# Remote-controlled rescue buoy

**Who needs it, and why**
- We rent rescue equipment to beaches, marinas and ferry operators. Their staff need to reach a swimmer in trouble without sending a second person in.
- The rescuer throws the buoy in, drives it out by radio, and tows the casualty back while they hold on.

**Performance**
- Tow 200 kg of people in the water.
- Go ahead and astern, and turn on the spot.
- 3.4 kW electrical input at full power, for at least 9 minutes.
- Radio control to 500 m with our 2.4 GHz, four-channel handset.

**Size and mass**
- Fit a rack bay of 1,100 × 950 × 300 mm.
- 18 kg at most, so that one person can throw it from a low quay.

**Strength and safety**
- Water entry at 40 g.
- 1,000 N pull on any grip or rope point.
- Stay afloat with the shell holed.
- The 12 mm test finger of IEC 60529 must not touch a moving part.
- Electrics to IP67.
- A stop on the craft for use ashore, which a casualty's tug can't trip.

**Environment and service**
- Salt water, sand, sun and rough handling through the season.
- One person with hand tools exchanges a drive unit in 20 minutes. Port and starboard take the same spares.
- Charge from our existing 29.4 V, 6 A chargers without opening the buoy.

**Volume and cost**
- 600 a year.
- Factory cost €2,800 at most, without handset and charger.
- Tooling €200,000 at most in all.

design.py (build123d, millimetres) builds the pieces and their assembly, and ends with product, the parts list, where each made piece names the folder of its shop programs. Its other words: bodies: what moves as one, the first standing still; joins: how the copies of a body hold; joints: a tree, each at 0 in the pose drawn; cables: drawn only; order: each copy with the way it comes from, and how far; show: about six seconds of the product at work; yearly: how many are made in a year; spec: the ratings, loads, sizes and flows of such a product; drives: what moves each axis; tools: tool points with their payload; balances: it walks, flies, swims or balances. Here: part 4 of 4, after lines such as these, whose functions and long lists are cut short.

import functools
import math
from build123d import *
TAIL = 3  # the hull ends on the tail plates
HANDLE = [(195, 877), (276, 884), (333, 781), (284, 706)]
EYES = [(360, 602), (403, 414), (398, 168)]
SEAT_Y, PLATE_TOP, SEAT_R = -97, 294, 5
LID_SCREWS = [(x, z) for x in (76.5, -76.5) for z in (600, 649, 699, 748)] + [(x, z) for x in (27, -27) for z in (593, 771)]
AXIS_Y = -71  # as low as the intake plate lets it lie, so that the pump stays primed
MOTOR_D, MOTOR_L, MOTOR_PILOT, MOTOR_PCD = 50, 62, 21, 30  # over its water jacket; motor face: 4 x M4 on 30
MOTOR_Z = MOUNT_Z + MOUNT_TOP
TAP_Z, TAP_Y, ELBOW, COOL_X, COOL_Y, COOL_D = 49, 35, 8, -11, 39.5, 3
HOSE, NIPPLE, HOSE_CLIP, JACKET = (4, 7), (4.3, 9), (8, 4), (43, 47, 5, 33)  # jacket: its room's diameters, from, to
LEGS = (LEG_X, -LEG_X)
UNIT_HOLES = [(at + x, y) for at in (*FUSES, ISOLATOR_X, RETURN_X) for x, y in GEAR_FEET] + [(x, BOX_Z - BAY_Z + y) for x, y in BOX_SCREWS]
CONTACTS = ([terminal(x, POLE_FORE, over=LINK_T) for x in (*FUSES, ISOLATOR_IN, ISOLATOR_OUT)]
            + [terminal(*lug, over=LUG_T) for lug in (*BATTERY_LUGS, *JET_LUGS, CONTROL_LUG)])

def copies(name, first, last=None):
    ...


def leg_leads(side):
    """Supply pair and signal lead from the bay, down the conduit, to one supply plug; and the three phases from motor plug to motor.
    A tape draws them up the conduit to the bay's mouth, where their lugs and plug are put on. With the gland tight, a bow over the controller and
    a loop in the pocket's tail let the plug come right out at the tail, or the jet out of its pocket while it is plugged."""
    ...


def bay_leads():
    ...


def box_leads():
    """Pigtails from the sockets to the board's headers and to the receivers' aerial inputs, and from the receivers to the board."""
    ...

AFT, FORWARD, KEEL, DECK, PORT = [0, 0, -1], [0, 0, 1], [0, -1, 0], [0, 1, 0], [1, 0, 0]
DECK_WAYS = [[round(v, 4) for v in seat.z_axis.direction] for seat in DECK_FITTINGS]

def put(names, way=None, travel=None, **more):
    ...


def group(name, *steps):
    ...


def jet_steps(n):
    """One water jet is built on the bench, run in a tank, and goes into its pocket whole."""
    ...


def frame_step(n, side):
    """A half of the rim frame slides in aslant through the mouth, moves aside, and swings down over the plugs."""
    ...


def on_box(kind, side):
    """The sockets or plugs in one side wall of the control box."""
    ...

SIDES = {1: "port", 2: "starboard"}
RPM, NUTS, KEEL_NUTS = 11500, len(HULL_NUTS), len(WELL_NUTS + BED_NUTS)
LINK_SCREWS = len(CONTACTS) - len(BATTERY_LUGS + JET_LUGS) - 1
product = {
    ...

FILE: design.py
    # Battery rail, 25.2 V, 136 A (220 A for seconds): battery plug - 16 mm2 pair - main fuse 150 A - fuse link - isolator - branch link. All returns meet on the return bar.
    # Drive rails, 25.2 V, 68 A a side (110 A for seconds): branch fuse 80 A - 10 mm2 pair down the conduit - supply plug - speed controller - motor plug -
    # three phases of 10 mm2 - motor. No brakes, no encoders.
    # Control rail, 25.2 V, 2 A: the isolator's fused tap - its lead, plug and socket - control board, which makes 5 V for both receivers and 3.3 V for its processor
    # and gyro; back by the same lead to the isolator, and by its earth lead and the control lug to the return bar.
    # Signals: one lead from the control box to each speed controller's optocouplers; one from each receiver to the board; a twin coaxial lead from the aerial.
    # Stop: the key switch lies in the isolator's enable line, so unscrewing the key cuts both drives. Afloat, the transmitter stops them.
    # Charging, 29.4 V 6 A: socket - battery plug - the pack's own fuse, diode and protection board; the socket's pins are dead.
    "cables": [*leg_leads(1), *leg_leads(-1), *bay_leads(), *box_leads()],
    "order": [
        put("Hull-1"), put(copies("Nut plug", 1, KEEL_NUTS) + copies("Hull nut", 1, KEEL_NUTS), KEEL, 200),
        put(copies("Nut plug", KEEL_NUTS + 1, NUTS) + copies("Hull nut", KEEL_NUTS + 1, NUTS), AFT, 25),
        put(copies("Leg boss", 1, 2), AFT, 330), put(copies("Conduit", 1, 2), AFT, 570), put(copies("Weld boss", 1, 2), AFT, 40),
        *[put(f"Weld boss-{n + 3}", outward, 40) for n, outward in enumerate(DECK_WAYS)], put(copies("Deck boss", 1, 4), DECK, 25), put(copies("Deck stud", 1, 4), KEEL, 260),
        put(["Port foam-1", "Starboard foam-1"], in_place="poured"),  # by a lance through the bay's mouth
        frame_step(1, 1), put(copies("Frame screw", 1, 2), KEEL, 80), frame_step(2, -1), put(copies("Frame screw", 3, 4), KEEL, 80),
        put(copies("Leg gland", 1, 2), path=[[0, 0, -20], [0, -140, 0]]), put(["Key switch-1", "Charging socket-1"], AFT, 50),
        put("Breather-1", DECK_WAYS[0], 30), put("Aerial-1", DECK_WAYS[1], 30),
        *jet_steps(1), *jet_steps(2),
        group("control box", put("Control box-1"),
              *[step for first, side in ((1, 1), (3, -1)) for step in (put(on_box("socket", side), [side, 0, 0], 15),
                                                                        put(copies("Socket nut", first, first + 1), path=[[-6 * side, 0, 0], [0, -30, 0]]))],
              put("Aerial socket-1", FORWARD, 15), put("Socket nut-5", path=[[0, 0, -6], [0, -30, 0]]), put(["Satellite receiver-1", "Radio receiver-1"], KEEL, 40),
              put("Control board-1", KEEL, 30), put(copies("Board screw", 1, 4), KEEL, 30),
              put("Control box lid-1", KEEL, 10), put(copies("Box screw", 1, 4), KEEL, 15)),
        group("switchboard", put("Base plate-1"), *[put(block, KEEL, 30) for block in ("Isolator-1", "Return bar-1", *copies("Fuse holder", 1, 3))], put("@control box", KEEL, 25),
              put(copies("Unit screw", 1, len(UNIT_HOLES)), DECK, 15), put(["Main fuse-1", *copies("Branch fuse", 1, 2)], KEEL, 30), put(["Fuse link-1", "Branch link-1"], KEEL, 30),
              put(copies("Terminal washer", 1, LINK_SCREWS), KEEL, 30), put(copies("Terminal screw", 1, LINK_SCREWS), KEEL, 35)),
        put(copies("Deck shim", 1, 4), KEEL, 260), put("@switchboard", KEEL, 260), put(copies("Shelf post", 1, 4), KEEL, 250),
        # The leads are connected through the mouth, once the switchboard is fast.
        *[put(on_box("plug", side), path=[[10 * side, 0, 0], [0, -60, 0], [-50 * side, 0, 0], [0, -200, 0]]) for side in (1, -1)],
        put("Aerial plug-1", path=[[0, 0, 10], [0, -60, 0], [0, 0, -60], [0, -200, 0]]),
        put([*copies("Battery lug", 1, 2), *copies("Cable lug", 1, 2), "Cable lug-4", "Control lug-1"], path=[[0, -40, 0], [0, 0, 20], [0, -200, 0]]),
        put("Cable lug-3", path=[[0, -40, 0], [-20, 0, 0], [0, -200, 0]]),
        put(copies("Terminal washer", LINK_SCREWS + 1, len(CONTACTS)), KEEL, 230), put(copies("Terminal screw", LINK_SCREWS + 1, len(CONTACTS)), KEEL, 230),
        *[put(cover, KEEL, 230) for cover in copies("Fuse cover", 1, 3)],
        put("Battery cradle-1", KEEL, 200), put(copies("Battery post", 1, 4), KEEL, 210), put(copies("Battery cushion", 1, 2), KEEL, 200),
        group("pack", put("Battery-1"), put(copies("Battery cushion", 5, 6), FORWARD, 10), put(copies("Battery cushion", 7, 8), AFT, 10)), put("@pack", KEEL, 200),
        group("clamp", put("Battery clamp-1"), put(copies("Battery cushion", 3, 4), DECK, 25)), put("@clamp", KEEL, 90),
        put(copies("Clamp screw", 1, 4) + copies("Rim screw", 1, 4), KEEL, 80), put("Battery plug-1", KEEL, 90),
        group("lid", put("Inner lid-1"), put(copies("Lid insert", 1, 4), KEEL, 15)),
        put("Lid gasket-1", KEEL, 70), put("@lid", KEEL, 70), put(copies("Lid screw", 1, len(LID_SCREWS)), KEEL, 80),
        put("Hatch-1", KEEL, 70), put(copies("Hatch screw", 1, 4) + copies("Corner screw", 1, 2), KEEL, 80),
        group("key", put("Key-1"), put("Key magnet-1", FORWARD, 15), put("Bail-1", in_place="opened"),
              put("Pull strap-1", in_place="threaded"), put("Strap crimp-1", AFT, 95)),  # the crimp is folded round the strap, not slid on
        group("cap", put("Screw cap-1"), put("Bail-2", in_place="opened")), put(["Key O-ring-1", "Cap O-ring-1"], AFT, 15),
        put("@key", AFT, 20), put("@cap", AFT, 20), put(["Port rope-1", "Starboard rope-1", *copies("Tether", 1, 2)], in_place="tied"),
    ],
    "show": [
        {"move": {"port impeller": 1440, "starboard impeller": 1440}, "seconds": 2, "steady": True},
        {"move": {"port impeller": 720, "starboard impeller": 2160}, "seconds": 1.5, "steady": True},
        {"move": {"port impeller": 360, "starboard impeller": 1800}, "seconds": 1, "steady": True},
        {"move": {"port impeller": 1440, "starboard impeller": 2880}, "seconds": 1.5, "steady": True},
    ],
    "spec": {
        "size": [850, 260, 1000], "grams": 15000,
        "volts": 25.2, "watts": 3400, "ip": 67,
        "flows": [{"of": "water", "bar": 1, "in": [leg, SEAT_Y - 12, 170], "out": [leg, AXIS_Y + 10, TAIL + 1], "bore": 3} for leg in LEGS]
        + [{"of": "water", "bar": 1, "in": [leg, AXIS_Y + TAP_Y - 3, TAP_Z], "out": [leg + MOTOR_D / 2 - 1, AXIS_Y, MOTOR_Z + JACKET[3] - COOL_D], "bore": 1.5} for leg in LEGS],
        "loads": [*[{"joint": f"{side} impeller", "newton_metres": 2} for side in SIDES.values()],
                  *[{"on": "Battery-1", "newtons": 1600, "way": way} for way in (KEEL, FORWARD)],  # 40 g, thrown into the water
                  *[{"on": "Hull-1", "newtons": 1000, "way": PORT, "at": [x, 0, z]} for x, z in (HANDLE[2], EYES[1])]],  # a casualty's full pull
    },
}
